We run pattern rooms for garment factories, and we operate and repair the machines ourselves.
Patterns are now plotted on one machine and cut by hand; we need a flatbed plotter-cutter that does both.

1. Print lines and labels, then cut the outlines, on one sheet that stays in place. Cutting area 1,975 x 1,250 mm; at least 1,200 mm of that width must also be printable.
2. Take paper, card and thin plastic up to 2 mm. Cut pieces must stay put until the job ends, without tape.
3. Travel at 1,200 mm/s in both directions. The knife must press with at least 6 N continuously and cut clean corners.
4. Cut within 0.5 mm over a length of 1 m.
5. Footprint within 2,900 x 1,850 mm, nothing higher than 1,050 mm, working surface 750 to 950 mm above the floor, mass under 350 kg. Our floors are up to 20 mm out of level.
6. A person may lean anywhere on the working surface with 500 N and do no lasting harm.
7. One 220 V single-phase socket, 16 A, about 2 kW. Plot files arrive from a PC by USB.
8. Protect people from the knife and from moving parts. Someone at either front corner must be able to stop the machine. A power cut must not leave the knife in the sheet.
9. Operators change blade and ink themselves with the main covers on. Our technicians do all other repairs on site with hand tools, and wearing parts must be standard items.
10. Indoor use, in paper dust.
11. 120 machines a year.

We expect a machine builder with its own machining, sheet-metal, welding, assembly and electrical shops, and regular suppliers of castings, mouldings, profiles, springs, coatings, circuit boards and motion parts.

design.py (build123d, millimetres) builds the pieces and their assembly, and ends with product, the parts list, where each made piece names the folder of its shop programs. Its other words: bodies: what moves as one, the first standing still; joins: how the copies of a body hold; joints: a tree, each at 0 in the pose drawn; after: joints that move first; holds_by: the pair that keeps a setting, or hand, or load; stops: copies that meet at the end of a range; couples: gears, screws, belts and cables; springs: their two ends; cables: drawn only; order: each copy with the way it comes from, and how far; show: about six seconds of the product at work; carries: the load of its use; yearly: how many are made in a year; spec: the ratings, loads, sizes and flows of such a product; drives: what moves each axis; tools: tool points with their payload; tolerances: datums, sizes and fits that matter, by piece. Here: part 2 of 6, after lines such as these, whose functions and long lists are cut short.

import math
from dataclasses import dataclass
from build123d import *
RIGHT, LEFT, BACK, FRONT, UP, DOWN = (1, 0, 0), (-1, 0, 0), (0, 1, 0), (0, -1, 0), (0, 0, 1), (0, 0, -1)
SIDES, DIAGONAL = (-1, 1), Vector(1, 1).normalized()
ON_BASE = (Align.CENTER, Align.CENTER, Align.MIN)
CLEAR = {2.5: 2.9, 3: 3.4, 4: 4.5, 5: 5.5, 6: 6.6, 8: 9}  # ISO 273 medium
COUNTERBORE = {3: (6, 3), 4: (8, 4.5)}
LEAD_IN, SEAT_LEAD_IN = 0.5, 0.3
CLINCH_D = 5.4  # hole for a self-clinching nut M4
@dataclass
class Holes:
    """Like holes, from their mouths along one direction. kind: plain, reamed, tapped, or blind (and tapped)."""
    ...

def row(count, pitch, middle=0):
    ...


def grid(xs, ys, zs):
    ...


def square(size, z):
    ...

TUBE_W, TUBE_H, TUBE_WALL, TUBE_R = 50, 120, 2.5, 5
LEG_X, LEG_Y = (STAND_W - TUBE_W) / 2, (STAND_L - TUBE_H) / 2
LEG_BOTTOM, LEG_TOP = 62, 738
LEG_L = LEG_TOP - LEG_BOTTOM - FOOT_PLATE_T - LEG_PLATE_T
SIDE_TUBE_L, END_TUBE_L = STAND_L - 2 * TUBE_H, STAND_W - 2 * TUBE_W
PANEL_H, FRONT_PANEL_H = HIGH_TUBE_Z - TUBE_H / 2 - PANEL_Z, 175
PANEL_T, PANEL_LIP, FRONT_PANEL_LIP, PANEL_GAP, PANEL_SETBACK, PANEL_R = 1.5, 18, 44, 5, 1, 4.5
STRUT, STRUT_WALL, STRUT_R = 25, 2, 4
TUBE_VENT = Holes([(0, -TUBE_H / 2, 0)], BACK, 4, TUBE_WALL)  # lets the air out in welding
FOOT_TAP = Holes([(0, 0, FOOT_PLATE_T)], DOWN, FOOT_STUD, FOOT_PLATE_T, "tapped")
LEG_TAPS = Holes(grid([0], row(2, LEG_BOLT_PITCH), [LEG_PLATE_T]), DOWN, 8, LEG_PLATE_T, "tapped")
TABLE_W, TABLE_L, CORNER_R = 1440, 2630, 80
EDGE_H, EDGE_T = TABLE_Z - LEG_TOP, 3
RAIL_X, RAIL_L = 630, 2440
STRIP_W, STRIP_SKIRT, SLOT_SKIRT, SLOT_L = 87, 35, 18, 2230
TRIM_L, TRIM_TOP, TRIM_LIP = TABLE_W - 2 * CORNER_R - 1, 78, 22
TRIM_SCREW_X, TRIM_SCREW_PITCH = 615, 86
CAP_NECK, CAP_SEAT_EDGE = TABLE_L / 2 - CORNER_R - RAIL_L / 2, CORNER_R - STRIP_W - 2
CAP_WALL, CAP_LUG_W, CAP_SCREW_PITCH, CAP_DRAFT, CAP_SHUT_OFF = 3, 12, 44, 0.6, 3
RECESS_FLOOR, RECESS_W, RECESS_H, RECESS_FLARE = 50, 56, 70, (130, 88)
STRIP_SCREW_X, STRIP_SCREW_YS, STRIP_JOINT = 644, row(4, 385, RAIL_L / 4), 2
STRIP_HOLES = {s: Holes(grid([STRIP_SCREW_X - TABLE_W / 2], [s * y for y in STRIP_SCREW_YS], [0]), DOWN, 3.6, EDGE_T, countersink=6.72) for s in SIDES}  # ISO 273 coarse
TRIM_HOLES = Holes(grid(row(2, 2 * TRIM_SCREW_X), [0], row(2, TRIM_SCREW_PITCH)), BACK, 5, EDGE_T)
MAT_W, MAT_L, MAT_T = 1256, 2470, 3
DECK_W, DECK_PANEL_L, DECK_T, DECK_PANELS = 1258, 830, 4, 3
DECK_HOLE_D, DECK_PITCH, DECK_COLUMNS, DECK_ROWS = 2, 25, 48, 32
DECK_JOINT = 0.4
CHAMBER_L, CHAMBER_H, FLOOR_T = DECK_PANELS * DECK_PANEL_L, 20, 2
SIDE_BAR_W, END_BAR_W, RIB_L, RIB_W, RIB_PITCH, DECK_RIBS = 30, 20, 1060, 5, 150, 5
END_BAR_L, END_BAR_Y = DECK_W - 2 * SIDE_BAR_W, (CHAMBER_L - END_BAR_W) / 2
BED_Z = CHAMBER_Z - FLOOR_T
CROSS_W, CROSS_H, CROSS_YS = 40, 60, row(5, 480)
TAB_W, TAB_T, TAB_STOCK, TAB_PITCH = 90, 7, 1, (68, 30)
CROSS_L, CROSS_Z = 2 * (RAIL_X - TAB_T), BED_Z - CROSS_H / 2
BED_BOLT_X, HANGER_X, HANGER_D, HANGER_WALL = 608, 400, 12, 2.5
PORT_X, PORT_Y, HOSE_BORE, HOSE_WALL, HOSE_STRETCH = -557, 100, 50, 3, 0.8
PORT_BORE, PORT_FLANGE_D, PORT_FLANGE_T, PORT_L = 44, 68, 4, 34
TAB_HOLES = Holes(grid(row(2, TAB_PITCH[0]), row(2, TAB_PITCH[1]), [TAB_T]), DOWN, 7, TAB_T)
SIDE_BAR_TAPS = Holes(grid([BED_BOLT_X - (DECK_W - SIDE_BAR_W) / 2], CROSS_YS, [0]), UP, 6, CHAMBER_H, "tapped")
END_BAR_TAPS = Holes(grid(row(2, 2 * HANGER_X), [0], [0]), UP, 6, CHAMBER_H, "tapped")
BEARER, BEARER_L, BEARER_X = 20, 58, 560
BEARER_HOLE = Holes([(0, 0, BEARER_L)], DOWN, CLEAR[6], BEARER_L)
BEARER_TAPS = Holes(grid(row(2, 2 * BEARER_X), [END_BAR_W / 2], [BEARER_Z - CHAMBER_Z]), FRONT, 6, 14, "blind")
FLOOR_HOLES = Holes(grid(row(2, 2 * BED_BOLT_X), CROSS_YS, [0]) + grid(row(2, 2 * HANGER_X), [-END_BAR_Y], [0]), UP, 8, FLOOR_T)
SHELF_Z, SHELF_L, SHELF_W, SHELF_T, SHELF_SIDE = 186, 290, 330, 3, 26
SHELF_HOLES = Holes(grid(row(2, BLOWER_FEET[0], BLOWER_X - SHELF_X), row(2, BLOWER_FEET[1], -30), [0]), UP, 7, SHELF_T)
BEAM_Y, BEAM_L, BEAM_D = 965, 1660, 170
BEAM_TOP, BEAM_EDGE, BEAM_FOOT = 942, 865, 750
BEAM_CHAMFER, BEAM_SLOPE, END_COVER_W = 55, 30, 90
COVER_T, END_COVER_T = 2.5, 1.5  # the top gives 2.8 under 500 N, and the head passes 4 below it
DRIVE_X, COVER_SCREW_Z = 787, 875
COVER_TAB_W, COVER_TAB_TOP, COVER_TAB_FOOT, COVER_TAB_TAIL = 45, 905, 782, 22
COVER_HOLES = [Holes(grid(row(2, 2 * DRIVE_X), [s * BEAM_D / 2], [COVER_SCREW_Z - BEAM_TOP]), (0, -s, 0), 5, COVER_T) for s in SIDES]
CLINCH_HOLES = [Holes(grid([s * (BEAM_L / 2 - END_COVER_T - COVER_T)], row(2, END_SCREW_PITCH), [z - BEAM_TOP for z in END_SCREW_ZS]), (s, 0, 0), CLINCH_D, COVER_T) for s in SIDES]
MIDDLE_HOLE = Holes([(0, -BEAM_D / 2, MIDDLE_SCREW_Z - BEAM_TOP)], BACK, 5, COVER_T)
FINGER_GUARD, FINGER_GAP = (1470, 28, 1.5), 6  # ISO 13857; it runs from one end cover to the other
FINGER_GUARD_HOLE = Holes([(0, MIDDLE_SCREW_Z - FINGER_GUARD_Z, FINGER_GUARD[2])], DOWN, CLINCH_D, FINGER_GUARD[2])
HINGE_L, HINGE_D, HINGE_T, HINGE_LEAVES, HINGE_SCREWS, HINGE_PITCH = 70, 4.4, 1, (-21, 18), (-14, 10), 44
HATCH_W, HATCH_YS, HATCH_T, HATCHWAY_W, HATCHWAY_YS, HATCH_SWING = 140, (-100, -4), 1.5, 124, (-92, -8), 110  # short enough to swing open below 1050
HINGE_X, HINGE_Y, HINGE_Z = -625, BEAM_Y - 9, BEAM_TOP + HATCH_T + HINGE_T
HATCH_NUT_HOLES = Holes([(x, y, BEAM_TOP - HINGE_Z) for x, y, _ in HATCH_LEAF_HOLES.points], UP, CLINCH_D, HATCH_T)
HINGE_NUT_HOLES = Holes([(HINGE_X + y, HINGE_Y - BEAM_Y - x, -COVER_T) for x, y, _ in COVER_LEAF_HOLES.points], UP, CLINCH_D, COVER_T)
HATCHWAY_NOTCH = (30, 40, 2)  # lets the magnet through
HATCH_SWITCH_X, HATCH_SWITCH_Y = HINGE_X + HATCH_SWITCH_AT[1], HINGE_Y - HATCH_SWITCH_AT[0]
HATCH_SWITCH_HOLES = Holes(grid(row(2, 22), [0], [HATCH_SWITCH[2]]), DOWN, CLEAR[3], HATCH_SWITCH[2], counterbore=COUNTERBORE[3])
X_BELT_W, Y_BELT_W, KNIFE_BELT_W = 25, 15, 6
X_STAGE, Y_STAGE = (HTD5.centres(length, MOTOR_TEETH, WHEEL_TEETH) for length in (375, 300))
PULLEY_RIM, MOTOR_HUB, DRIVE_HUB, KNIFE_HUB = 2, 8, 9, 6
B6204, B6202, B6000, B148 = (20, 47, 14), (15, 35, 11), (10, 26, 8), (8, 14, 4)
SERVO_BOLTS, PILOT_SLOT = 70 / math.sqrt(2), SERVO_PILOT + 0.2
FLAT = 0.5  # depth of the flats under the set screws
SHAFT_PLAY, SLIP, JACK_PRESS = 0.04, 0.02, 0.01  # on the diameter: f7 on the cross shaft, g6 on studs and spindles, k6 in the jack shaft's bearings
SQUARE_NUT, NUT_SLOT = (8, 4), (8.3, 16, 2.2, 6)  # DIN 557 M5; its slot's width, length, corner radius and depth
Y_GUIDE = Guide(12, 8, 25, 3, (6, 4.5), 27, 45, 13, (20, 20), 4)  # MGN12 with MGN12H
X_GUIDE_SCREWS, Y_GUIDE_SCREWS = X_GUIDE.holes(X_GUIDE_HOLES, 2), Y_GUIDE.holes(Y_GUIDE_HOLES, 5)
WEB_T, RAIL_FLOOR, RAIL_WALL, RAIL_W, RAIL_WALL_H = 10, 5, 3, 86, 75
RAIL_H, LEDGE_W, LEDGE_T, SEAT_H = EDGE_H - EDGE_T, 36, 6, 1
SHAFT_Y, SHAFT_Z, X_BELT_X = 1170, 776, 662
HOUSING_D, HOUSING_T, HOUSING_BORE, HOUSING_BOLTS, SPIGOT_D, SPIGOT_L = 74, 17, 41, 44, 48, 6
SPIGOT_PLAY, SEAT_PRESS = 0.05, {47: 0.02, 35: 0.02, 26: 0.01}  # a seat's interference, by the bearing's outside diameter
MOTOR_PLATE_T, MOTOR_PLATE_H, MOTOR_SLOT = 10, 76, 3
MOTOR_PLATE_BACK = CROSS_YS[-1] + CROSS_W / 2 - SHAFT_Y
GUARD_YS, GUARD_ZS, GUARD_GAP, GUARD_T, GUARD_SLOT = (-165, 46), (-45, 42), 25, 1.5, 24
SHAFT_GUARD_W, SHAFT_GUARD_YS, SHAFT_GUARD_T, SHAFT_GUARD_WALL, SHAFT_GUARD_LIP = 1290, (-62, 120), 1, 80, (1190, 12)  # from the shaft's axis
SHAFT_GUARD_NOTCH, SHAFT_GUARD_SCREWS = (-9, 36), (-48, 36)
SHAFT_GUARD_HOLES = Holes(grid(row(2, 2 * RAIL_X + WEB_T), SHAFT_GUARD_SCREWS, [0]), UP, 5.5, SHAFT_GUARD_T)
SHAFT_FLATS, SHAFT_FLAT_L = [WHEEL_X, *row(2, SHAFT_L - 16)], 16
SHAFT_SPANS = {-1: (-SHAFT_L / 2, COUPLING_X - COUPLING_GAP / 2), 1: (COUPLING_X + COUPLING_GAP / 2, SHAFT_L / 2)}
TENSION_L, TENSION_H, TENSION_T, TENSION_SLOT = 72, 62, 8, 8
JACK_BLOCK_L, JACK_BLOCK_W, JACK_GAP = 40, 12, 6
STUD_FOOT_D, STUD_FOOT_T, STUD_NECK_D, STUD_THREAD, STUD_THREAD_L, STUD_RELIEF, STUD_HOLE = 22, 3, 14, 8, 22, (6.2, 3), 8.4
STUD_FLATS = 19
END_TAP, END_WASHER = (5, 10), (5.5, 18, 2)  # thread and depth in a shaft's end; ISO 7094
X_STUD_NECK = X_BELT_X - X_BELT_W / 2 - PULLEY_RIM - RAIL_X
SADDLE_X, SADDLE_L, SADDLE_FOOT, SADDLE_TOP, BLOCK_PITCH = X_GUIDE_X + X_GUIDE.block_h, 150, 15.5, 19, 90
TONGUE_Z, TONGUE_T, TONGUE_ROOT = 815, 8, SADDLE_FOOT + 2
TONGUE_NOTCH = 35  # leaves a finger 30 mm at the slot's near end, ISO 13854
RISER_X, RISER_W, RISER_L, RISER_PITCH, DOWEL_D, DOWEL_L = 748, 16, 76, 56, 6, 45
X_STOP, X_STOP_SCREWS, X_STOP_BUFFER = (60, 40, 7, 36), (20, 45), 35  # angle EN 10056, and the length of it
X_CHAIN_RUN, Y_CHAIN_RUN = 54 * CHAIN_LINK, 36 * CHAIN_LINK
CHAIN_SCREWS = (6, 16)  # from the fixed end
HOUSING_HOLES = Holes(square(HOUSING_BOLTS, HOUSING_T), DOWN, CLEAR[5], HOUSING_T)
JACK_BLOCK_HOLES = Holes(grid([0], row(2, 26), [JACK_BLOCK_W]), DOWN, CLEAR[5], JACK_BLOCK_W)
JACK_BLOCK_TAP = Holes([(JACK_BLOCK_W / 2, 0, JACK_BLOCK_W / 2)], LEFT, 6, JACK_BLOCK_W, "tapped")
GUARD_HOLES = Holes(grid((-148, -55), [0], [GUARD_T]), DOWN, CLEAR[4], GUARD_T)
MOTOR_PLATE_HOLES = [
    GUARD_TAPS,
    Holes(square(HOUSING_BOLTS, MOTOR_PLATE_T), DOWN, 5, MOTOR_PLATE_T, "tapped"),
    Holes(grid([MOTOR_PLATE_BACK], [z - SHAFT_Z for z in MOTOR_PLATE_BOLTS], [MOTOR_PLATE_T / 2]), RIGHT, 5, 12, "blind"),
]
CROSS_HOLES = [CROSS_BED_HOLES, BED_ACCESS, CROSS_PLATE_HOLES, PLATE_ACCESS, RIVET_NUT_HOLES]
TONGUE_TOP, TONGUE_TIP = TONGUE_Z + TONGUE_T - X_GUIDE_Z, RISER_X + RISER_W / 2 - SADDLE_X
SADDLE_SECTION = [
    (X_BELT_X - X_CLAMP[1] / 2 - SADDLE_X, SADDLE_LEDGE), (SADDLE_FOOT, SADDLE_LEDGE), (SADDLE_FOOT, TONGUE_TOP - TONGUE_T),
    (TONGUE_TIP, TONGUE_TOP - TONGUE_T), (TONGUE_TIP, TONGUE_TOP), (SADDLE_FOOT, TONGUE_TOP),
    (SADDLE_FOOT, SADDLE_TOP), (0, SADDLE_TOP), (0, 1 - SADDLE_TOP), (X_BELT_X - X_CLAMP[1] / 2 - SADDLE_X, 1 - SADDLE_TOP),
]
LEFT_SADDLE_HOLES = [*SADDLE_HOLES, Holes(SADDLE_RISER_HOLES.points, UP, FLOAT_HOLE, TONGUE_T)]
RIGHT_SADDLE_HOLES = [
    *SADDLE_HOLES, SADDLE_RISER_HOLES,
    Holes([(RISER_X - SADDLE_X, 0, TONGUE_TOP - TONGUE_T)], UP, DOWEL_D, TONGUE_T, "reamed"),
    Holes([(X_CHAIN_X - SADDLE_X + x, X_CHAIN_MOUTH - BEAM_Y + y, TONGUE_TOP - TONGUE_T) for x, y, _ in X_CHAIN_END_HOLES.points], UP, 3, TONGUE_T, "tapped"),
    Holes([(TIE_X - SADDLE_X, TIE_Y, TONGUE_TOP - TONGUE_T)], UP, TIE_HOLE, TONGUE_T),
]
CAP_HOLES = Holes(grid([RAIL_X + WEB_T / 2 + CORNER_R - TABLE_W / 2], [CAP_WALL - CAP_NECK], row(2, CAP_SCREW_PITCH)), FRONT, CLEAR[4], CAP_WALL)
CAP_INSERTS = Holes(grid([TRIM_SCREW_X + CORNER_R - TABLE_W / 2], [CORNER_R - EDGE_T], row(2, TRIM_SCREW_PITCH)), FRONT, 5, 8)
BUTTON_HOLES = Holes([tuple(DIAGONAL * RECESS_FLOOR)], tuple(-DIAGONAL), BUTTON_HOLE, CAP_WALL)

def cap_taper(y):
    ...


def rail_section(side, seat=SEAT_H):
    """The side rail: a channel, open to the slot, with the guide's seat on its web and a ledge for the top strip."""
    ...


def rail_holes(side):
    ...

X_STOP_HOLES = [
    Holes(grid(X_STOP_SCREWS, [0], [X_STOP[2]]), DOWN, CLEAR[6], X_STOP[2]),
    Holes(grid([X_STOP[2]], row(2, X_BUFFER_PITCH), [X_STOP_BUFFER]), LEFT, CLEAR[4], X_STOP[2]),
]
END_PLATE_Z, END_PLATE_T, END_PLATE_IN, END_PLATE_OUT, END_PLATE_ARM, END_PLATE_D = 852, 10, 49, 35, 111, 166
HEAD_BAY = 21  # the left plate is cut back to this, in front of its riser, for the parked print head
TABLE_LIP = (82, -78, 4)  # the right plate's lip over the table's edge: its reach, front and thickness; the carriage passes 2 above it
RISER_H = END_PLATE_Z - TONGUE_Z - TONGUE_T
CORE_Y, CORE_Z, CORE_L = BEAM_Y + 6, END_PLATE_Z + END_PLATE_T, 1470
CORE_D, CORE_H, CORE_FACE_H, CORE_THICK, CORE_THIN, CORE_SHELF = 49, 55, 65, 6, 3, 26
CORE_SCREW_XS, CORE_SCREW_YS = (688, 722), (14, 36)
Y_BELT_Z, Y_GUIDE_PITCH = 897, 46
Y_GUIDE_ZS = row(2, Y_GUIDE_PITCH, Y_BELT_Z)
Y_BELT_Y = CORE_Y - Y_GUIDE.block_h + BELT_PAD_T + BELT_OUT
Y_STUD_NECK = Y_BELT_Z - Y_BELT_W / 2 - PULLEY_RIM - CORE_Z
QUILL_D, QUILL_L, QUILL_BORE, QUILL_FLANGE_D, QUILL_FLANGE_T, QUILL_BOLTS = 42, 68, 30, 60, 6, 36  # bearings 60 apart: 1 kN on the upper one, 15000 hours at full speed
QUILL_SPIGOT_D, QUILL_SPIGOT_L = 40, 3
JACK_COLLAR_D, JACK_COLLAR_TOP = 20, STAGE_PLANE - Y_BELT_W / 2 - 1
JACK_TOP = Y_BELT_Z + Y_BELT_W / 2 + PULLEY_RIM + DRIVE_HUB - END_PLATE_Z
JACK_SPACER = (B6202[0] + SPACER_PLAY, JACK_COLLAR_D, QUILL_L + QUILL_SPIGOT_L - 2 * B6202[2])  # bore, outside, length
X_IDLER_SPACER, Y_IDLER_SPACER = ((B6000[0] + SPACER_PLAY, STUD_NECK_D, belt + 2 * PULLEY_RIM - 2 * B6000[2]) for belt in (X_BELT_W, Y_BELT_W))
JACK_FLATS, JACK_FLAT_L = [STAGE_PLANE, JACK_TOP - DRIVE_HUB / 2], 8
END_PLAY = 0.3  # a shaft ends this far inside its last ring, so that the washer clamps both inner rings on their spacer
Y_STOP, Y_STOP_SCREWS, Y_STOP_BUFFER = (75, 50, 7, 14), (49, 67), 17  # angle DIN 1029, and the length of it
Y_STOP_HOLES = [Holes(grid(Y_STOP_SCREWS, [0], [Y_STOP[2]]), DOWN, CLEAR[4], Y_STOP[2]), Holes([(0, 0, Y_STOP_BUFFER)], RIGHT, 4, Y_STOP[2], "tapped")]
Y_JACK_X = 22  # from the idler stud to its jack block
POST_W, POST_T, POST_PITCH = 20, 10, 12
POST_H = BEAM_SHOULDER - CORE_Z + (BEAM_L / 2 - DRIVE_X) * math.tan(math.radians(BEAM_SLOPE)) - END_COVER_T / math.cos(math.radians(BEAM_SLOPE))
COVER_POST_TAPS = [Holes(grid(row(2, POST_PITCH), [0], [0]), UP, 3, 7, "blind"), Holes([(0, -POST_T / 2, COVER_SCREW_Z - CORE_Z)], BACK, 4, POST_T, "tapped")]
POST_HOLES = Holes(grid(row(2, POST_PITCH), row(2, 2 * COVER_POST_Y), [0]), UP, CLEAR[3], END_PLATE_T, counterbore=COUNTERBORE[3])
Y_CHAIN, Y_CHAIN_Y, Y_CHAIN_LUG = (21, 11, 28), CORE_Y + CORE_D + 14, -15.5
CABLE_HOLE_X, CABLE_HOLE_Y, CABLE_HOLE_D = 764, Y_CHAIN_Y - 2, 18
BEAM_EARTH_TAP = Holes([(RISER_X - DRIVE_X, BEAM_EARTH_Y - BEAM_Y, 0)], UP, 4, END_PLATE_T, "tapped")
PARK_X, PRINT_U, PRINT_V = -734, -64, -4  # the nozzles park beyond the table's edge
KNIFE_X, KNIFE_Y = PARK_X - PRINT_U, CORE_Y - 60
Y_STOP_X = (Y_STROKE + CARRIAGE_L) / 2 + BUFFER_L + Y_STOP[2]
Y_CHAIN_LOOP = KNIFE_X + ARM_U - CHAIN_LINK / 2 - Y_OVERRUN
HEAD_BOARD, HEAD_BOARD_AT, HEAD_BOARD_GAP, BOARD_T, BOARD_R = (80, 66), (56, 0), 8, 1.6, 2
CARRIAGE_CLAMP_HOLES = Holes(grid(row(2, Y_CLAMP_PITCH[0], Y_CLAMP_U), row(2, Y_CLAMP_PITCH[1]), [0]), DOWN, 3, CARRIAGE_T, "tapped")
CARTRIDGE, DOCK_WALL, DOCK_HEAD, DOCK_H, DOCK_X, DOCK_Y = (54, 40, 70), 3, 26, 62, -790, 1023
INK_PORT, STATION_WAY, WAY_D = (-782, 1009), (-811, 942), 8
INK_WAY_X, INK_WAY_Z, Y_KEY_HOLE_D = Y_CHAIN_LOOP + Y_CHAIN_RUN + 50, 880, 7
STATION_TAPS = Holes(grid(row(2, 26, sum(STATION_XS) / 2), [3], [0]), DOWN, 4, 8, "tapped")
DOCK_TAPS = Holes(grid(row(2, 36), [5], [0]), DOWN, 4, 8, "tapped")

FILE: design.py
INK_UNIT_HOLES = Holes(
    [(u + x + DRIVE_X, v + y - BEAM_Y, END_PLATE_T) for u, v, taps in ((PARK_X, KNIFE_Y + PRINT_V, STATION_TAPS), (DOCK_X, DOCK_Y, DOCK_TAPS)) for x, y, _ in taps.points],
    DOWN, CLEAR[4], END_PLATE_T)

# ---- Holes of the beam
QUILL_HOLES = Holes(square(QUILL_BOLTS, -QUILL_FLANGE_T), UP, CLEAR[4], QUILL_FLANGE_T)
CORE_VOID = [(SEAT_H + CORE_THICK, CORE_THICK), (CORE_D - CORE_THIN, CORE_THICK), (CORE_D - CORE_THIN, CORE_H - CORE_THIN), (SEAT_H + CORE_THICK, CORE_H - CORE_THIN)]
CORE_HOLES = [
    Holes(grid([x for x, _, _ in Y_GUIDE_SCREWS.points], [0], [z - CORE_Z for z in Y_GUIDE_ZS]), BACK, 3, SEAT_H + CORE_THICK, "tapped"),
    Holes(grid([s * (Y_STOP_X - step) for s in SIDES for step in Y_STOP_SCREWS], [0], [Y_GUIDE_ZS[1] - CORE_Z]), BACK, 4, SEAT_H + CORE_THICK, "tapped"),
    Holes(grid([s * x for s in SIDES for x in CORE_SCREW_XS], CORE_SCREW_YS, [0]), UP, 4, CORE_THICK, "tapped"),
    Holes(grid([Y_CHAIN_LOOP + Y_CHAIN_RUN - x for x in CHAIN_SCREWS], [Y_CHAIN_Y - CORE_Y], [0]), UP, 3, CORE_THIN, "tapped"),
    Holes([(HATCH_SWITCH_X, HATCH_SWITCH_Y - CORE_Y - x, CORE_H) for x, _, _ in HATCH_SWITCH_HOLES.points], DOWN, 3, CORE_THIN, "tapped"),
    Holes([(INK_WAY_X, CORE_D, INK_WAY_Z - CORE_Z)], FRONT, WAY_D, CORE_THIN),
    # With the carriage parked, screws and driver reach the belt's clamp through both walls
    *[Holes([(KNIFE_X + u, y, Y_BELT_Z - CORE_Z + z) for u, z, _ in CARRIAGE_CLAMP_HOLES.points], way, Y_KEY_HOLE_D, wall)
      for y, way, wall in ((0, BACK, SEAT_H + CORE_THICK), (CORE_D, FRONT, CORE_THIN))],
]


def core_section(stock=0):
    """The beam's core: a box with two guide seats in front and a shelf for the chain behind."""
    outline = [(SEAT_H, 0), (CORE_D + CORE_SHELF, 0), (CORE_D + CORE_SHELF, CORE_THIN), (CORE_D, CORE_THIN), (CORE_D, CORE_H)]
    outline += [(SEAT_H + CORE_THICK, CORE_H), (SEAT_H + CORE_THICK, CORE_FACE_H), (SEAT_H, CORE_FACE_H)]
    for z in reversed(Y_GUIDE_ZS):
        low, high = row(2, Y_GUIDE.w, z - CORE_Z)
        outline += [(SEAT_H, high), (-stock, high), (-stock, low), (SEAT_H, low)]
    return outline


def end_plate_holes(side):
    """Holes for the core's screws, then the others."""
    riser_x, top = side * (RISER_X - DRIVE_X), END_PLATE_T
    holes = [
        Holes(grid([side * (x - DRIVE_X) for x in CORE_SCREW_XS], [CORE_Y - BEAM_Y + y for y in CORE_SCREW_YS], [0]), UP, CLEAR[4], top, counterbore=COUNTERBORE[4]),
        Holes(grid([riser_x], row(2, RISER_PITCH), [top]), DOWN, 6, top, "tapped"),
        POST_HOLES,
    ]
    if side < 0:
        return holes + [
            INK_UNIT_HOLES,
            Holes([(x + DRIVE_X, y - BEAM_Y, top) for x, y in (INK_PORT, STATION_WAY)], DOWN, WAY_D, top),
            Holes([(Y_JACK_X, Y_BELT_Y - BEAM_Y + y, top) for _, y, _ in JACK_BLOCK_HOLES.points], DOWN, 5, top, "tapped"),
        ]
    return holes + [
        Holes([(riser_x, 0, top)], DOWN, DOWEL_D, top, "reamed"),
        Holes([(x, Y_BELT_Y - BEAM_Y + y, top) for x, y, _ in QUILL_HOLES.points], DOWN, 4, top, "tapped"),
        Holes([(CABLE_HOLE_X - DRIVE_X, CABLE_HOLE_Y - BEAM_Y, top)], DOWN, CABLE_HOLE_D, top),
        BEAM_EARTH_TAP,
    ]


RISER_HOLES = [Holes(grid([0], row(2, RISER_PITCH), [RISER_H]), DOWN, CLEAR[6], RISER_H), Holes([(0, 0, RISER_H)], DOWN, DOWEL_D, RISER_H, "reamed")]

# ---- Control box. It hangs by its floor, with a light lid below. Places are measured from the middle of that floor, x to the left and z down
BOX_W, BOX_FRONT, BOX_Z, BOX_T = 1000, -1255, 663, 1.5
BOX_D, LID_T, LID_LIP, LID_TAB = 315, 1, 8, (30, 28)
BOX_Y, BOX_TOP = BOX_FRONT + BOX_D / 2, BED_Z - CROSS_H
BOX_H = BOX_TOP - BOX_Z
MAIN_SWITCH_AT, MAIN_SWITCH_CUT = (372, 73), (22, 30)
USB_AT, USB_HOLE, RESET_AT, RESET_HOLE = (-59, 80), 18, (-29, 80), 12
INLET_AT, INLET_CUT, INLET_L, EARTH_AT = (-432, 40), (32, 25), 45, (-360, 40)  # IEC 60320 C20
FAN_AT, FAN, FAN_T, FAN_BOLTS, VENT_AT, VENT_SLOT, VENT_PITCH = (320, 48), 60, 15, 50, (-200, 48), (38, 4), 8
DUCT_Y, DUCT_L, DUCT_W, DUCT_H, DUCT_PITCH, DUCT_SLOT = -LEG_Y - BOX_Y, 888, 60, 60, 12, 8
ENTRY_Z, ENTRY_CUT, ENTRY_WAY, ENTRY_L = 42, (65, 36), (54, 9), 20  # the cut-outs pass the cables' plugs
BACKPLATE, BACKPLATE_Y, BACKPLATE_Z, BACKPLATE_T = (920, 240), -12, 8, 2
GEAR_Z, GEAR_BACK = BACKPLATE_Z + BACKPLATE_T, 2  # the units stand on the backplate with their terminals in one line
SUPPLY, SUPPLY_X, SERVO_DRIVE, SERVO_DRIVE_XS = (97, 120, 36), -120, (120, 120, 50), (252, 384)
DIN_X, DIN_L, DIN_UNIT_L, DIN_UNIT_H = 54, 250, 85, 66
DIN_Y = GEAR_BACK - DIN_UNIT_L / 2
BREAKER_X, TERMINALS_X, CONTACTOR_XS, BLOWER_BREAKER_X, RELAY_X = -48, 0, (48, 84), 114, 150
MOTION_BOARD, MOTION_BOARD_AT, MOTION_BOARD_Z = (170, 100), (-270, -52), BACKPLATE_Z + 8
MOTION_BOARD_HOLES = Holes(grid(row(2, 160), row(2, 90), [BOARD_T]) + grid([0], (-45, 30), [BOARD_T]), DOWN, 3.2, BOARD_T)
MOTION_PLUGS = {"home": (-66, 42), "limit": (-54, 42), "x drive": (-30, 42), "y drive": (-6, 42), "link": (18, 42), "blower": (30, 42), "fan": (42, 42), "safe": (54, 42), "supply": (66, 42), "usb": (-70, -7), "station": (-18, -16)}
BOX_SCREW_YS, BOX_SCREW_Z = (-130, 130), 80
BOX_HOLES = [Holes(grid([s * BOX_W / 2], BOX_SCREW_YS, [BOX_SCREW_Z]), (-s, 0, 0), 5, BOX_T) for s in SIDES]
LID_NUT_HOLES = [Holes(grid([s * (BOX_W / 2 - BOX_T - LID_T)], BOX_SCREW_YS, [BOX_SCREW_Z - BOX_H]), (s, 0, 0), CLINCH_D, LID_T) for s in SIDES]
BOX_HANGER_HOLES = Holes(grid(row(2, 2 * HANGER_X), [-END_BAR_Y - BOX_Y], [BOX_T]), DOWN, 7.5, BOX_T)
BOX_CROSS_HOLES = Holes(grid(row(2, 2 * HANGER_X), [CROSS_YS[0] - BOX_Y], [BOX_T]), DOWN, 6.5, BOX_T)
FAN_HOLES = Holes(grid(row(2, FAN_BOLTS, FAN_AT[0]), [BOX_D / 2], row(2, FAN_BOLTS, FAN_AT[1])), FRONT, CLEAR[4], BOX_T)
FAN_TAPS = Holes(square(FAN_BOLTS, 0), UP, 4, FAN_T, "tapped")
BACKPLATE_HOLES = Holes(grid(row(3, 452), row(2, 224, BACKPLATE_Y), [BACKPLATE_T]), DOWN, CLEAR[4], BACKPLATE_T)
UNIT_EARS = Holes(grid([0], row(2, 130), [2]), DOWN, CLEAR[4], 2)
DIN_HOLES = Holes(grid(row(2, 200), [0], [1]), DOWN, CLEAR[4], 1)
DUCT_HOLES = Holes(grid(row(3, 400), [0], [2]), DOWN, 5, 2)
UNIT_Y = GEAR_BACK - SUPPLY[1] / 2
BACKPLATE_NUT_HOLES = Holes(
    [(u + x, UNIT_Y + y, 0) for u in (SUPPLY_X, *SERVO_DRIVE_XS) for x, y, _ in UNIT_EARS.points]
    + [(DIN_X + x, DIN_Y, 0) for x, _, _ in DIN_HOLES.points] + [(x, DUCT_Y, 0) for x, _, _ in DUCT_HOLES.points],
    UP, CLINCH_D, BACKPLATE_T)
STANDOFF_D = {3: 4.2, 4: 7.1}
BOARD_STANDOFF_HOLES = Holes([(MOTION_BOARD_AT[0] + x, MOTION_BOARD_AT[1] + y, 0) for x, y, _ in MOTION_BOARD_HOLES.points], UP, STANDOFF_D[3], BACKPLATE_T)
PLATE_STANDOFF_HOLES = Holes([(x, y, 0) for x, y, _ in BACKPLATE_HOLES.points], UP, STANDOFF_D[4], BOX_T)


# ======== Features, added to the part that is being built


def pose(origin, z=UP, x=None):
    return Plane(origin, x_dir=x, z_dir=z).location


def block(xs, ys, zs, mode=Mode.ADD):
    with Locations((sum(xs) / 2, sum(ys) / 2, sum(zs) / 2)):
        Box(abs(xs[1] - xs[0]), abs(ys[1] - ys[0]), abs(zs[1] - zs[0]), mode=mode)


def disc(d, z0, z1, mode=Mode.ADD):
    with Locations((0, 0, (z0 + z1) / 2)):
        Cylinder(d / 2, abs(z1 - z0), mode=mode)


def rod(start, along, d, length, mode=Mode.ADD):
    with Locations(pose(start, along)):
        Cylinder(d / 2, length, align=ON_BASE, mode=mode)


def slab(w, h, r, zs, at=(0, 0), mode=Mode.ADD):
    with BuildSketch(Plane.XY.offset(zs[0])) as outline:
        with Locations(at):
            RectangleRounded(w, h, r)
    extrude(outline.sketch, amount=zs[1] - zs[0], mode=mode)


def hexagon(flats, z0, z1, mode=Mode.ADD):
    with BuildSketch(Plane.XY.offset(z0)) as outline:
        RegularPolygon(flats / 2, 6, major_radius=False)
    extrude(outline.sketch, amount=z1 - z0, mode=mode)


def slots(plane, points, length, width, depth, angle=0, mode=Mode.SUBTRACT):
    """Slots of that overall length, from the plane against its normal."""
    with BuildSketch(plane) as outline:
        with Locations(*points):
            SlotOverall(length, width, rotation=angle)
    extrude(outline.sketch, amount=-depth, mode=mode)


def turned(profile):
    """A solid of revolution about z from (diameter, z) points."""
    with BuildSketch(Plane.XZ) as half:
        Polygon(*[(d / 2, z) for d, z in profile], align=None)
    revolve(half.sketch, Axis.Z)


def rim(part, d, z):
    """The round edge of that diameter at that height."""
    return [e for e in part.edges().filter_by(GeomType.CIRCLE) if abs(2 * e.radius - d) < 0.01 and abs(e.arc_center.Z - z) < 0.01]


def drill(*groups):
    for holes in groups:
        with Locations(*[pose(point, holes.along) for point in holes.points]):
            Cylinder(holes.d / 2, holes.depth, align=ON_BASE, mode=Mode.SUBTRACT)
            if holes.kind == "blind":
                Cylinder((holes.d - holes.pitch) / 2, holes.core_depth, align=ON_BASE, mode=Mode.SUBTRACT)
            if holes.counterbore[0]:
                Cylinder(holes.counterbore[0] / 2, holes.counterbore[1], align=ON_BASE, mode=Mode.SUBTRACT)
            if holes.countersink:
                Cone(holes.countersink / 2, holes.d / 2, (holes.countersink - holes.d) / 2, align=ON_BASE, mode=Mode.SUBTRACT)


def flange(middle, length, out, rise, height, t, angle=90, radius=0):
    """Bends a flange of that outside height from a sheet's edge, with an outside radius of two thicknesses unless one is given.

    middle is the middle of the edge on the outer face; the sheet runs on toward out and folds toward rise.
    """
    turn, radius = math.radians(angle), radius or 2 * t
    straight = height - radius * math.tan(turn / 2)
    with BuildSketch(Plane(middle, x_dir=out, z_dir=Vector(out).cross(Vector(rise)))) as section:
        with BuildLine():
            outer = CenterArc((0, radius), radius, -90, angle)
            inner = CenterArc((0, radius), radius - t, -90, angle)
            leg = Vector(math.cos(turn), math.sin(turn)) * straight
            Polyline(outer @ 1, outer @ 1 + leg, inner @ 1 + leg, inner @ 1)
            Line(inner @ 0, outer @ 0)
        make_face()
    extrude(section.sketch, amount=length / 2, both=True)


# ======== Stand: one weldment, ground flush and powder coated


def box_tube(w, h, length, wall=TUBE_WALL, r=TUBE_R, holes=(), plane=Plane.XY):
    with BuildPart() as tube:
        with BuildSketch(plane):
            RectangleRounded(w, h, r)
            RectangleRounded(w - 2 * wall, h - 2 * wall, r - wall, mode=Mode.SUBTRACT)
        extrude(amount=length / 2, both=True)
        drill(*holes)
    return tube.part


def make_leg():
    return box_tube(TUBE_W, TUBE_H, LEG_L)


def make_side_tube():
    return box_tube(TUBE_W, TUBE_H, SIDE_TUBE_L, holes=[TUBE_VENT])


def make_end_tube():
    return box_tube(TUBE_W, TUBE_H, END_TUBE_L, holes=[TUBE_VENT])


def make_strut():
    return box_tube(STRUT, STRUT, PANEL_H, STRUT_WALL, STRUT_R)


def leg_end(taps):
    with BuildPart() as plate:
        slab(TUBE_W, TUBE_H, TUBE_R, (0, taps.depth))
        drill(taps)
    return plate.part


def make_foot_plate():
    return leg_end(FOOT_TAP)


def make_leg_plate():
    return leg_end(LEG_TAPS)


def panel(length, height, lip):
    with BuildPart() as sheet:
        Box(length, height - 2 * PANEL_R, PANEL_T, align=ON_BASE)
        for s in SIDES:
            flange((0, s * (height / 2 - PANEL_R), 0), length, (0, s, 0), UP, lip, PANEL_T, radius=PANEL_R)
    return sheet.part


def make_side_panel():
    return panel(SIDE_TUBE_L - 2 * PANEL_GAP, PANEL_H, PANEL_LIP)


def make_rear_panel():
    return panel(END_TUBE_L - 2 * PANEL_GAP, PANEL_H, PANEL_LIP)


def make_front_panel():
    return panel(END_TUBE_L, FRONT_PANEL_H, FRONT_PANEL_LIP)


def make_blower_shelf():
    with BuildPart() as shelf:
        block((0, SHELF_L), row(2, SHELF_W - 4 * SHELF_T), (0, SHELF_T))
        for s in SIDES:
            flange((SHELF_L / 2, s * (SHELF_W / 2 - 2 * SHELF_T), 0), SHELF_L, (0, s, 0), UP, SHELF_SIDE, SHELF_T)
        drill(SHELF_HOLES)
    return shelf.part


# ======== Table frame and edge


def side_rail(side):
    with BuildPart() as rail:
        with BuildSketch(Plane.XZ):
            Polygon(*rail_section(side), align=None)
        extrude(amount=RAIL_L / 2, both=True)
        for y in row(2, 2 * SHAFT_Y):
            rod((0, y, SHAFT_Z - LEG_TOP), (side, 0, 0), SPIGOT_D, WEB_T, Mode.SUBTRACT)
        drill(*rail_holes(side))
    return rail.part


def make_left_side_rail():
    return side_rail(-1)


def make_right_side_rail():
    return side_rail(1)


def make_cross_member():
    return box_tube(CROSS_W, CROSS_H, CROSS_L, holes=CROSS_HOLES, plane=Plane.YZ)


def make_cross_tab(stock=0):
    """Its outer face sets the gauge of the X guides: the five cross members are faced to one length after welding."""
    with BuildPart() as tab:
        slab(TAB_W, CROSS_H, 4, (-stock, TAB_T))
        with Locations(*TAB_HOLES.points):
            Hole(TAB_HOLES.d / 2)
    return tab.part


def top_strip(hand):
    """Half a rail long, so that it lifts off while the beam stands over the other half."""
    ys = (hand * STRIP_JOINT / 2, hand * RAIL_L / 2)
    with BuildPart() as strip:
        block((-STRIP_W, -2 * EDGE_T), ys, (-EDGE_T, 0))
        flange((-2 * EDGE_T, sum(ys) / 2, 0), (RAIL_L - STRIP_JOINT) / 2, RIGHT, DOWN, STRIP_SKIRT, EDGE_T)
        block((-EDGE_T, 0), row(2, SLOT_L), (-STRIP_SKIRT, -SLOT_SKIRT), Mode.SUBTRACT)  # the saddle's slot
        drill(STRIP_HOLES[hand])
    return strip.part


def make_top_strip():
    return top_strip(1)


def make_mirrored_top_strip():
    return top_strip(-1)


def make_trim_bearer():
    """Carries the end trim, and whoever leans on it, from the bed's end bar."""
    return bar((BEARER, BEARER, BEARER_L), BEARER_HOLE)


def make_end_trim():
    with BuildPart() as trim:
        block(row(2, TRIM_L), (0, EDGE_T), row(2, EDGE_H - 4 * EDGE_T))
        flange((0, 0, EDGE_H / 2 - 2 * EDGE_T), TRIM_L, UP, BACK, TRIM_TOP, EDGE_T)
        flange((0, 0, 2 * EDGE_T - EDGE_H / 2), TRIM_L, DOWN, BACK, TRIM_LIP, EDGE_T)
        drill(TRIM_HOLES)
    return trim.part


def recess_plane(distance):
    """Square to the cap's diagonal, that far from the centre of its corner radius."""
    return Plane((0, 0, 0), x_dir=(-1, 1, 0), z_dir=DIAGONAL).offset(distance)


def cap_body(inset):
    """The cap's rounded corner with its flared recess, or with an inset the room inside it. It is drafted along y."""
    radius, half = CORNER_R - inset, EDGE_H / 2 - inset
    with BuildPart() as body:
        with BuildSketch():
            with BuildLine():
                arc = CenterArc((0, 0), radius, CAP_DRAFT, 100)
                Polyline(arc @ 1, ((arc @ 1).X, -CAP_NECK), ((arc @ 0).X + cap_taper((arc @ 0).Y), -CAP_NECK), arc @ 0)
            make_face()
        extrude(amount=EDGE_H, both=True)
        with BuildSketch(Plane.YZ):
            with Locations((-CAP_NECK, 0)):
                Trapezoid(2 * half, 2 * CORNER_R, 90 - CAP_DRAFT, rotation=-90, align=(Align.CENTER, Align.MIN))
        extrude(amount=2 * CORNER_R, both=True, mode=Mode.INTERSECT)
        fillet([e for e in body.edges() if abs(e.center().Z) > 1 and e.center().X > 0 and e.center().Y > 1 - CAP_NECK], 2 * EDGE_T - inset)
        split(bisect_by=Plane((inset, -CAP_NECK, 0), z_dir=Vector(RIGHT).rotate(Axis.Z, -CAP_DRAFT)))
        for distance, (w, h) in ((RECESS_FLOOR, (RECESS_W, RECESS_H)), (CORNER_R + 1, RECESS_FLARE)):
            with BuildSketch(recess_plane(distance - inset)):
                RectangleRounded(w + inset, h + 1.5 * inset, 8 + inset)
        loft(ruled=True, mode=Mode.SUBTRACT)
    return body.part


def lug_columns():
    """What lies under the two lugs, down to the cap's mouth: a pad on its wall, and beside that the mould's core."""
    x, y, _ = CAP_INSERTS.points[0]
    with BuildPart() as columns:
        with BuildSketch(Plane.XZ.offset(-y)):
            with Locations(*[(0, z) for z in row(2, TRIM_SCREW_PITCH)]):
                RectangleRounded(CAP_LUG_W - 2 * x, CAP_LUG_W, 3)
        extrude(amount=y + CAP_NECK, taper=-CAP_SHUT_OFF)
        split(bisect_by=Plane.YZ.offset(CAP_WALL - 1), keep=Keep.BOTTOM)
    return columns.part


def corner_cap(button):
    """Alike above and below, so that one moulding serves all four corners."""
    outside, room, columns = cap_body(0), cap_body(CAP_WALL), lug_columns()
    underside = CAP_INSERTS.points[0][1] - CAP_WALL
    with BuildPart() as cap:
        add(columns)
        with BuildSketch():
            Polygon((-CORNER_R, -CAP_NECK), (0, -CAP_NECK), (-cap_taper(underside), underside), (-CORNER_R, underside), align=None)
        extrude(amount=EDGE_H, both=True, mode=Mode.SUBTRACT)
        with Locations(*[pose(at, FRONT) for at in CAP_INSERTS.points]):  # bosses for the trim's screws
            Cone(CAP_INSERTS.d, CAP_INSERTS.d - 0.2, CAP_INSERTS.depth, align=ON_BASE)
        add(outside)
        add(room, mode=Mode.SUBTRACT)
        block((CAP_SEAT_EDGE, 1), (-CAP_NECK, CAP_WALL - CAP_NECK), row(2, CAP_SCREW_PITCH + 12))  # seats on the rail's end
        with BuildSketch(Plane.YZ.offset(1)):  # tongues fill the gap between top strip and trim
            high, low, draft = EDGE_H / 2, EDGE_H / 2 - CAP_WALL, cap_taper(1)
            Polygon((-CAP_NECK, low + 1), (1, low + 1 + draft), (1, high - draft), (-CAP_NECK, high), align=None)
            mirror(about=Plane.XZ)
        extrude(amount=CAP_SEAT_EDGE - 1)
        drill(CAP_HOLES, CAP_INSERTS)
        if button:
            drill(BUTTON_HOLES)
    return cap.part


def make_front_corner_cap():
    return corner_cap(button=True)


def make_rear_corner_cap():
    return corner_cap(button=False)


# ======== Vacuum bed: floor, bars, ribs and deck are bonded with epoxy on a flat table


def make_chamber_floor():
    with BuildPart() as floor:
        Box(DECK_W, CHAMBER_L, FLOOR_T, align=ON_BASE)
        rod((PORT_X, PORT_Y, 0), UP, HOSE_BORE + 0.4, FLOOR_T, Mode.SUBTRACT)
        drill(FLOOR_HOLES)
    return floor.part


def bar(size, *holes):
    with BuildPart() as stock:
        Box(*size, align=ON_BASE)
        drill(*holes)
    return stock.part


def make_chamber_side_bar():
    return bar((SIDE_BAR_W, CHAMBER_L, CHAMBER_H), SIDE_BAR_TAPS)


def make_chamber_end_bar():
    return bar((END_BAR_L, END_BAR_W, CHAMBER_H), END_BAR_TAPS, BEARER_TAPS)


def make_chamber_rib():
    """Lies under a joint of the deck; the air passes round its ends."""
    return bar((RIB_L, END_BAR_W, CHAMBER_H))


def make_deck_rib():
    return bar((RIB_L, RIB_W, CHAMBER_H))


def make_deck_panel():
    outline = Wire.make_rect(DECK_W, DECK_PANEL_L - DECK_JOINT)
    holes = [Wire.make_circle(DECK_HOLE_D / 2, Plane(at)) for at in grid(row(DECK_COLUMNS, DECK_PITCH), row(DECK_ROWS, DECK_PITCH), [0])]
    with BuildPart() as deck:
        extrude(Face(outline, holes), amount=DECK_T, dir=UP, clean=False)
    return deck.part


def make_felt_mat():
    return bar((MAT_W, MAT_L, MAT_T))


def make_suction_port():
    with BuildPart() as port:
        disc(HOSE_BORE, -PORT_L, FLOOR_T)
        chamfer(rim(port, HOSE_BORE, -PORT_L), 1)
        disc(PORT_FLANGE_D, -PORT_FLANGE_T, 0)
        Hole(PORT_BORE / 2)
    return port.part


def ring(bore, outside, height):
    with BuildPart() as sleeve:
        disc(outside, 0, height)
        Hole(bore / 2)
    return sleeve.part


# ======== X drive


def tight_seat(bearing):
    _, outside, width = bearing
    return outside - SEAT_PRESS[outside], width


def flats(d, places, length):
    for z in places:
        block((d / 2 - FLAT, d), row(2, d), row(2, length, z), Mode.SUBTRACT)


def shaft_sizes(side):
    """The length of the shaft on that side of the coupling, and its flats from its middle."""
    start, end = SHAFT_SPANS[side]
    return end - start, [x - (start + end) / 2 for x in SHAFT_FLATS if start < x < end]


def drive_shaft(side):
    length, places = shaft_sizes(side)
    with BuildPart() as shaft:
        Cylinder((B6204[0] - SHAFT_PLAY) / 2, length)
        chamfer(shaft.edges().filter_by(GeomType.CIRCLE), 2 * LEAD_IN)
        flats(B6204[0], places, SHAFT_FLAT_L)
    return shaft.part


def make_cross_shaft():
    return drive_shaft(-1)


def make_extension_shaft():
    """Turned in the coupling, it squares the beam. With the coupling slid aside, a new reduction belt passes the gap."""
    return drive_shaft(1)


def make_bearing_housing():
    seat, width = tight_seat(B6204)
    with BuildPart() as housing:
        disc(HOUSING_D, 0, HOUSING_T)
        disc(SPIGOT_D - SPIGOT_PLAY, -SPIGOT_L, 0)
        with Locations((0, 0, HOUSING_T)):
            CounterBoreHole(HOUSING_BORE / 2, seat / 2, width)
        chamfer(rim(housing, seat, HOUSING_T) + rim(housing, HOUSING_D, HOUSING_T) + rim(housing, SPIGOT_D - SPIGOT_PLAY, -SPIGOT_L), LEAD_IN)
        drill(HOUSING_HOLES)
    return housing.part


def servo_seat(top, at, angle):
    """Slots for a servo's pilot and screws, along which its belt is tensioned."""
    face = Plane.XY.offset(top)
    slots(face, [at], PILOT_SLOT + MOTOR_SLOT, PILOT_SLOT, top, angle)
    slots(face, [(at[0] + x, at[1] + y) for x, y, _ in square(SERVO_BOLTS, 0)], CLEAR[5] + MOTOR_SLOT, CLEAR[5], top, angle)


def make_x_motor_plate():
    length = MOTOR_PLATE_H / 2 - MOTOR_PLATE_BACK
    with BuildPart() as plate:
        slab(length, MOTOR_PLATE_H, 2, (0, MOTOR_PLATE_T), at=(MOTOR_PLATE_BACK + length / 2, 0))
        Hole(SPIGOT_D / 2)
        servo_seat(MOTOR_PLATE_T, (-X_STAGE, 0), 0)
        drill(*MOTOR_PLATE_HOLES)
    return plate.part


def make_belt_guard():
    """A tray over the reduction stage, open to the bed above it; it goes on from below."""
    bend, depth = 2 * GUARD_T, GUARD_GAP + GUARD_T - 0.5
    (front, back), (low, high) = (GUARD_YS[0] + bend, GUARD_YS[1] - bend), (GUARD_ZS[0] + bend, GUARD_ZS[1])
    with BuildPart() as guard:
        block((front, back), (low, high), (0, GUARD_T))
        flange(((front + back) / 2, low, GUARD_T), back - front - 1, FRONT, DOWN, depth, GUARD_T)
        for x, out in ((front, LEFT), (back, RIGHT)):
            flange((x, (low + high) / 2, GUARD_T), high - low, out, DOWN, depth, GUARD_T)
        slots(Plane.XY.offset(GUARD_T), [(0, high)], 2 * high + GUARD_SLOT, GUARD_SLOT, GUARD_T, 90)
        drill(GUARD_HOLES)
    return guard.part


def make_shaft_guard():
    """Closes the table's rear overhang under and in front of the cross shaft."""
    bend, (front, back), (lip_l, lip_h) = 2 * SHAFT_GUARD_T, SHAFT_GUARD_YS, SHAFT_GUARD_LIP
    with BuildPart() as guard:
        block(row(2, SHAFT_GUARD_W), (front + bend, back - bend), (0, SHAFT_GUARD_T))
        flange((0, back - bend, 0), lip_l, BACK, UP, lip_h, SHAFT_GUARD_T)
        flange((0, front + bend, 0), 2 * (RAIL_X - bend), FRONT, UP, SHAFT_GUARD_WALL, SHAFT_GUARD_T)
        block(SHAFT_GUARD_NOTCH, (front, GUARD_YS[1] + 3), (0, SHAFT_GUARD_WALL), Mode.SUBTRACT)  # for motor plate and belt guard
        drill(SHAFT_GUARD_HOLES)
    return guard.part


def make_tension_plate():
    with BuildPart() as plate:
        slab(TENSION_L, TENSION_H, 4, (0, TENSION_T))
        Hole(STUD_HOLE / 2)
        slots(Plane.XY.offset(TENSION_T), square(HOUSING_BOLTS, 0), 6 + TENSION_SLOT, 6, TENSION_T)
    return plate.part


def stud_top(neck, belt):
    return neck + belt + 2 * PULLEY_RIM - END_PLAY


def idler_stud(neck, belt):
    top = stud_top(neck, belt)
    with BuildPart() as stud:
        disc(STUD_THREAD, -STUD_THREAD_L, -STUD_RELIEF[1])
        disc(STUD_RELIEF[0], -STUD_RELIEF[1], 0)
        disc(STUD_FOOT_D, 0, STUD_FOOT_T)
        for s in SIDES:  # for a spanner
            block(row(2, STUD_FOOT_D), (s * STUD_FLATS / 2, s * STUD_FOOT_D), (0, STUD_FOOT_T), Mode.SUBTRACT)
        disc(STUD_NECK_D, 0, neck)
        disc(B6000[0] - SLIP, 0, top)
        chamfer(rim(stud, B6000[0] - SLIP, top) + rim(stud, STUD_THREAD, -STUD_THREAD_L), LEAD_IN)
        drill(Holes([(0, 0, top)], DOWN, *END_TAP, "blind"))
    return stud.part


def make_x_idler_stud():
    return idler_stud(X_STUD_NECK, X_BELT_W)


def make_y_idler_stud():
    return idler_stud(Y_STUD_NECK, Y_BELT_W)


def make_x_idler_spacer():
    return ring(*X_IDLER_SPACER)


def make_y_idler_spacer():
    return ring(*Y_IDLER_SPACER)

def make_jack_block():
    return bar((JACK_BLOCK_W, JACK_BLOCK_L, JACK_BLOCK_W), JACK_BLOCK_HOLES, JACK_BLOCK_TAP)


def make_x_stop_angle():
    base, upright, wall, width = X_STOP
    with BuildPart() as angle:
        block((0, base), row(2, width), (0, wall))
        block((0, wall), row(2, width), (0, upright))
        drill(*X_STOP_HOLES)
    return angle.part


def make_y_stop_angle():
    base, upright, wall, width = Y_STOP
    with BuildPart() as angle:
        block((0, base), row(2, width), (0, wall))
        block((0, wall), row(2, width), (0, upright))
        drill(*Y_STOP_HOLES)
    return angle.part


def saddle(side, holes):
    """Sits on two guide blocks, takes the belt under its ledge, and reaches out through the slot."""
    with BuildPart() as profile:
        with BuildSketch(Plane.XZ):
            Polygon(*SADDLE_SECTION, align=None)
        extrude(amount=SADDLE_L / 2, both=True)
        block((TONGUE_ROOT, TONGUE_TIP), (-side * SADDLE_L / 2, side * (TONGUE_NOTCH - SADDLE_L / 2)), (TONGUE_TOP - TONGUE_T, TONGUE_TOP), Mode.SUBTRACT)
        drill(*holes)
    return profile.part


def make_left_saddle():
    return saddle(-1, LEFT_SADDLE_HOLES)


def make_right_saddle():
    return saddle(1, RIGHT_SADDLE_HOLES)


# ======== Beam


def make_riser():
    return bar((RISER_W, RISER_L, RISER_H), *RISER_HOLES)


def end_plate_blank(side):
    front, back = CORE_Y - BEAM_Y, CORE_Y - BEAM_Y + CORE_D
    outline = [
        (END_PLATE_OUT, -END_PLATE_D / 2), (END_PLATE_OUT, END_PLATE_D / 2), (-END_PLATE_IN, END_PLATE_D / 2), (-END_PLATE_IN, back),
        (-END_PLATE_ARM, back), (-END_PLATE_ARM, front), (-END_PLATE_IN, front),
    ]
    if side < 0:
        outline += [(-END_PLATE_IN, -RISER_L / 2), (-HEAD_BAY, -RISER_L / 2), (-HEAD_BAY, -END_PLATE_D / 2)]
    else:
        outline += [(-END_PLATE_IN, -END_PLATE_D / 2)]
    with BuildPart() as blank:
        with BuildSketch() as plan:
            Polygon(*[(side * x, y) for x, y in outline][::side], align=None)
            fillet(plan.vertices(), 7)
        extrude(amount=END_PLATE_T)
        if side > 0:  # keeps fingers from reaching up to the knife beside the table
            block((-TABLE_LIP[0], 1 - END_PLATE_IN), (TABLE_LIP[1], front + 1), (0, TABLE_LIP[2]))
    return blank.part


def end_plate(side):
    blank, pulley_y = end_plate_blank(side), Y_BELT_Y - BEAM_Y
    with BuildPart() as plate:
        add(blank)
        if side > 0:
            rod((0, pulley_y, 0), UP, QUILL_SPIGOT_D, END_PLATE_T, Mode.SUBTRACT)
            servo_seat(END_PLATE_T, (0, pulley_y - Y_STAGE), 90)
            for x, y, _ in square(SERVO_BOLTS, 0):  # the servo's nuts slide below the belt, and its screws are driven from underneath
                slab(*NUT_SLOT[:3], (END_PLATE_T - NUT_SLOT[3], END_PLATE_T), (x, pulley_y - Y_STAGE + y), Mode.SUBTRACT)
        else:
            slots(Plane.XY.offset(END_PLATE_T), [(0, pulley_y)], STUD_HOLE + TENSION_SLOT, STUD_HOLE, END_PLATE_T)
        drill(*end_plate_holes(side))
    return plate.part


def make_left_end_plate():
    return end_plate(-1)


def make_right_end_plate():
    return end_plate(1)


def make_beam_core():
    with BuildPart() as core:
        with BuildSketch(Plane.YZ):
            Polygon(*core_section(), align=None)
            Polygon(*CORE_VOID, align=None, mode=Mode.SUBTRACT)
        extrude(amount=CORE_L / 2, both=True)
        drill(*CORE_HOLES)
    return core.part


def make_jack_shaft_housing():
    seat, width = tight_seat(B6202)
    with BuildPart() as quill:
        disc(QUILL_D, -QUILL_L, 0)
        disc(QUILL_FLANGE_D, -QUILL_FLANGE_T, 0)
        disc(QUILL_SPIGOT_D - SPIGOT_PLAY, 0, QUILL_SPIGOT_L)
        Hole(QUILL_BORE / 2)
        disc(seat, QUILL_SPIGOT_L - width, QUILL_SPIGOT_L, Mode.SUBTRACT)
        disc(seat, -QUILL_L, width - QUILL_L, Mode.SUBTRACT)
        chamfer(rim(quill, seat, QUILL_SPIGOT_L) + rim(quill, seat, -QUILL_L) + rim(quill, QUILL_SPIGOT_D - SPIGOT_PLAY, QUILL_SPIGOT_L), LEAD_IN)
        drill(QUILL_HOLES)
    return quill.part


def make_jack_shaft():
    foot = END_PLAY - QUILL_L
    with BuildPart() as shaft:
        disc(B6202[0] + JACK_PRESS, foot, QUILL_SPIGOT_L)
        disc(JACK_COLLAR_D, QUILL_SPIGOT_L, JACK_COLLAR_TOP)
        disc(B6202[0] - SLIP, JACK_COLLAR_TOP, JACK_TOP)
        chamfer(rim(shaft, B6202[0] + JACK_PRESS, foot) + rim(shaft, B6202[0] - SLIP, JACK_TOP), LEAD_IN)
        flats(B6202[0], JACK_FLATS, JACK_FLAT_L)
        drill(Holes([(0, 0, foot)], UP, *END_TAP, "blind"))
    return shaft.part


def make_jack_shaft_spacer():
    return ring(*JACK_SPACER)


def make_cover_post():
    """The hood's sloped end rests on its top while the screws are out."""
    with BuildPart() as post:
        block(row(2, POST_W), row(2, POST_T), (0, POST_H + POST_W))
        split(bisect_by=Plane((0, 0, POST_H), z_dir=Vector(UP).rotate(Axis.Y, BEAM_SLOPE)), keep=Keep.BOTTOM)
        drill(*COVER_POST_TAPS)
    return post.part


def make_beam_cover():
    """A channel with sloped ends. Tabs turned in from its cheeks carry the end covers."""
    bend, height = 2 * COVER_T, BEAM_TOP - BEAM_EDGE
    top, end = BEAM_L / 2 - BEAM_CHAMFER, BEAM_L / 2 - END_COVER_T - bend
    knee = top + bend + 0.4
    shoulder = -bend - (end - knee) * math.tan(math.radians(BEAM_SLOPE))
    tab_h = COVER_TAB_TOP - BEAM_EDGE
    with BuildPart() as cover:
        block((0, top), (bend - BEAM_D / 2, 0), (-COVER_T, 0))
        flange((top / 2, bend - BEAM_D / 2, 0), top, FRONT, DOWN, height, COVER_T)
        with BuildSketch(Plane.XZ.offset(BEAM_D / 2)):
            Polygon((top, -height), (end, -height), (end, shoulder), (knee, -bend), (top, -bend), align=None)
        extrude(amount=-COVER_T)
        flange((end, -BEAM_D / 2, tab_h / 2 - height), tab_h, RIGHT, BACK, COVER_TAB_W, COVER_T)
        tab_edge = COVER_TAB_W - BEAM_D / 2
        block((end + COVER_T, end + bend), (tab_edge - COVER_TAB_TAIL, tab_edge), (COVER_TAB_FOOT - BEAM_TOP, -height))
        mirror(about=Plane.XZ)
        mirror(about=Plane.YZ)
        slab(HATCHWAY_YS[1] - HATCHWAY_YS[0], HATCHWAY_W, 6, (-COVER_T, 0), (HINGE_X + sum(HATCHWAY_YS) / 2, HINGE_Y - BEAM_Y), Mode.SUBTRACT)
        slab(*HATCHWAY_NOTCH, (-COVER_T, 0), (HATCH_SWITCH_X, HATCH_SWITCH_Y - BEAM_Y), Mode.SUBTRACT)
        drill(*COVER_HOLES, *CLINCH_HOLES, MIDDLE_HOLE, HINGE_NUT_HOLES)
    return cover.part


def make_hatch():
    with BuildPart() as hatch:
        slab(HATCH_W, HATCH_YS[1] - HATCH_YS[0], 6, (-HINGE_T - HATCH_T, -HINGE_T), at=(0, sum(HATCH_YS) / 2))
        drill(HATCH_NUT_HOLES)
    return hatch.part


def make_finger_guard():
    length, height, thickness = FINGER_GUARD
    with BuildPart() as guard:
        slab(length, height, 4, (0, thickness))
        drill(FINGER_GUARD_HOLE)
    return guard.part
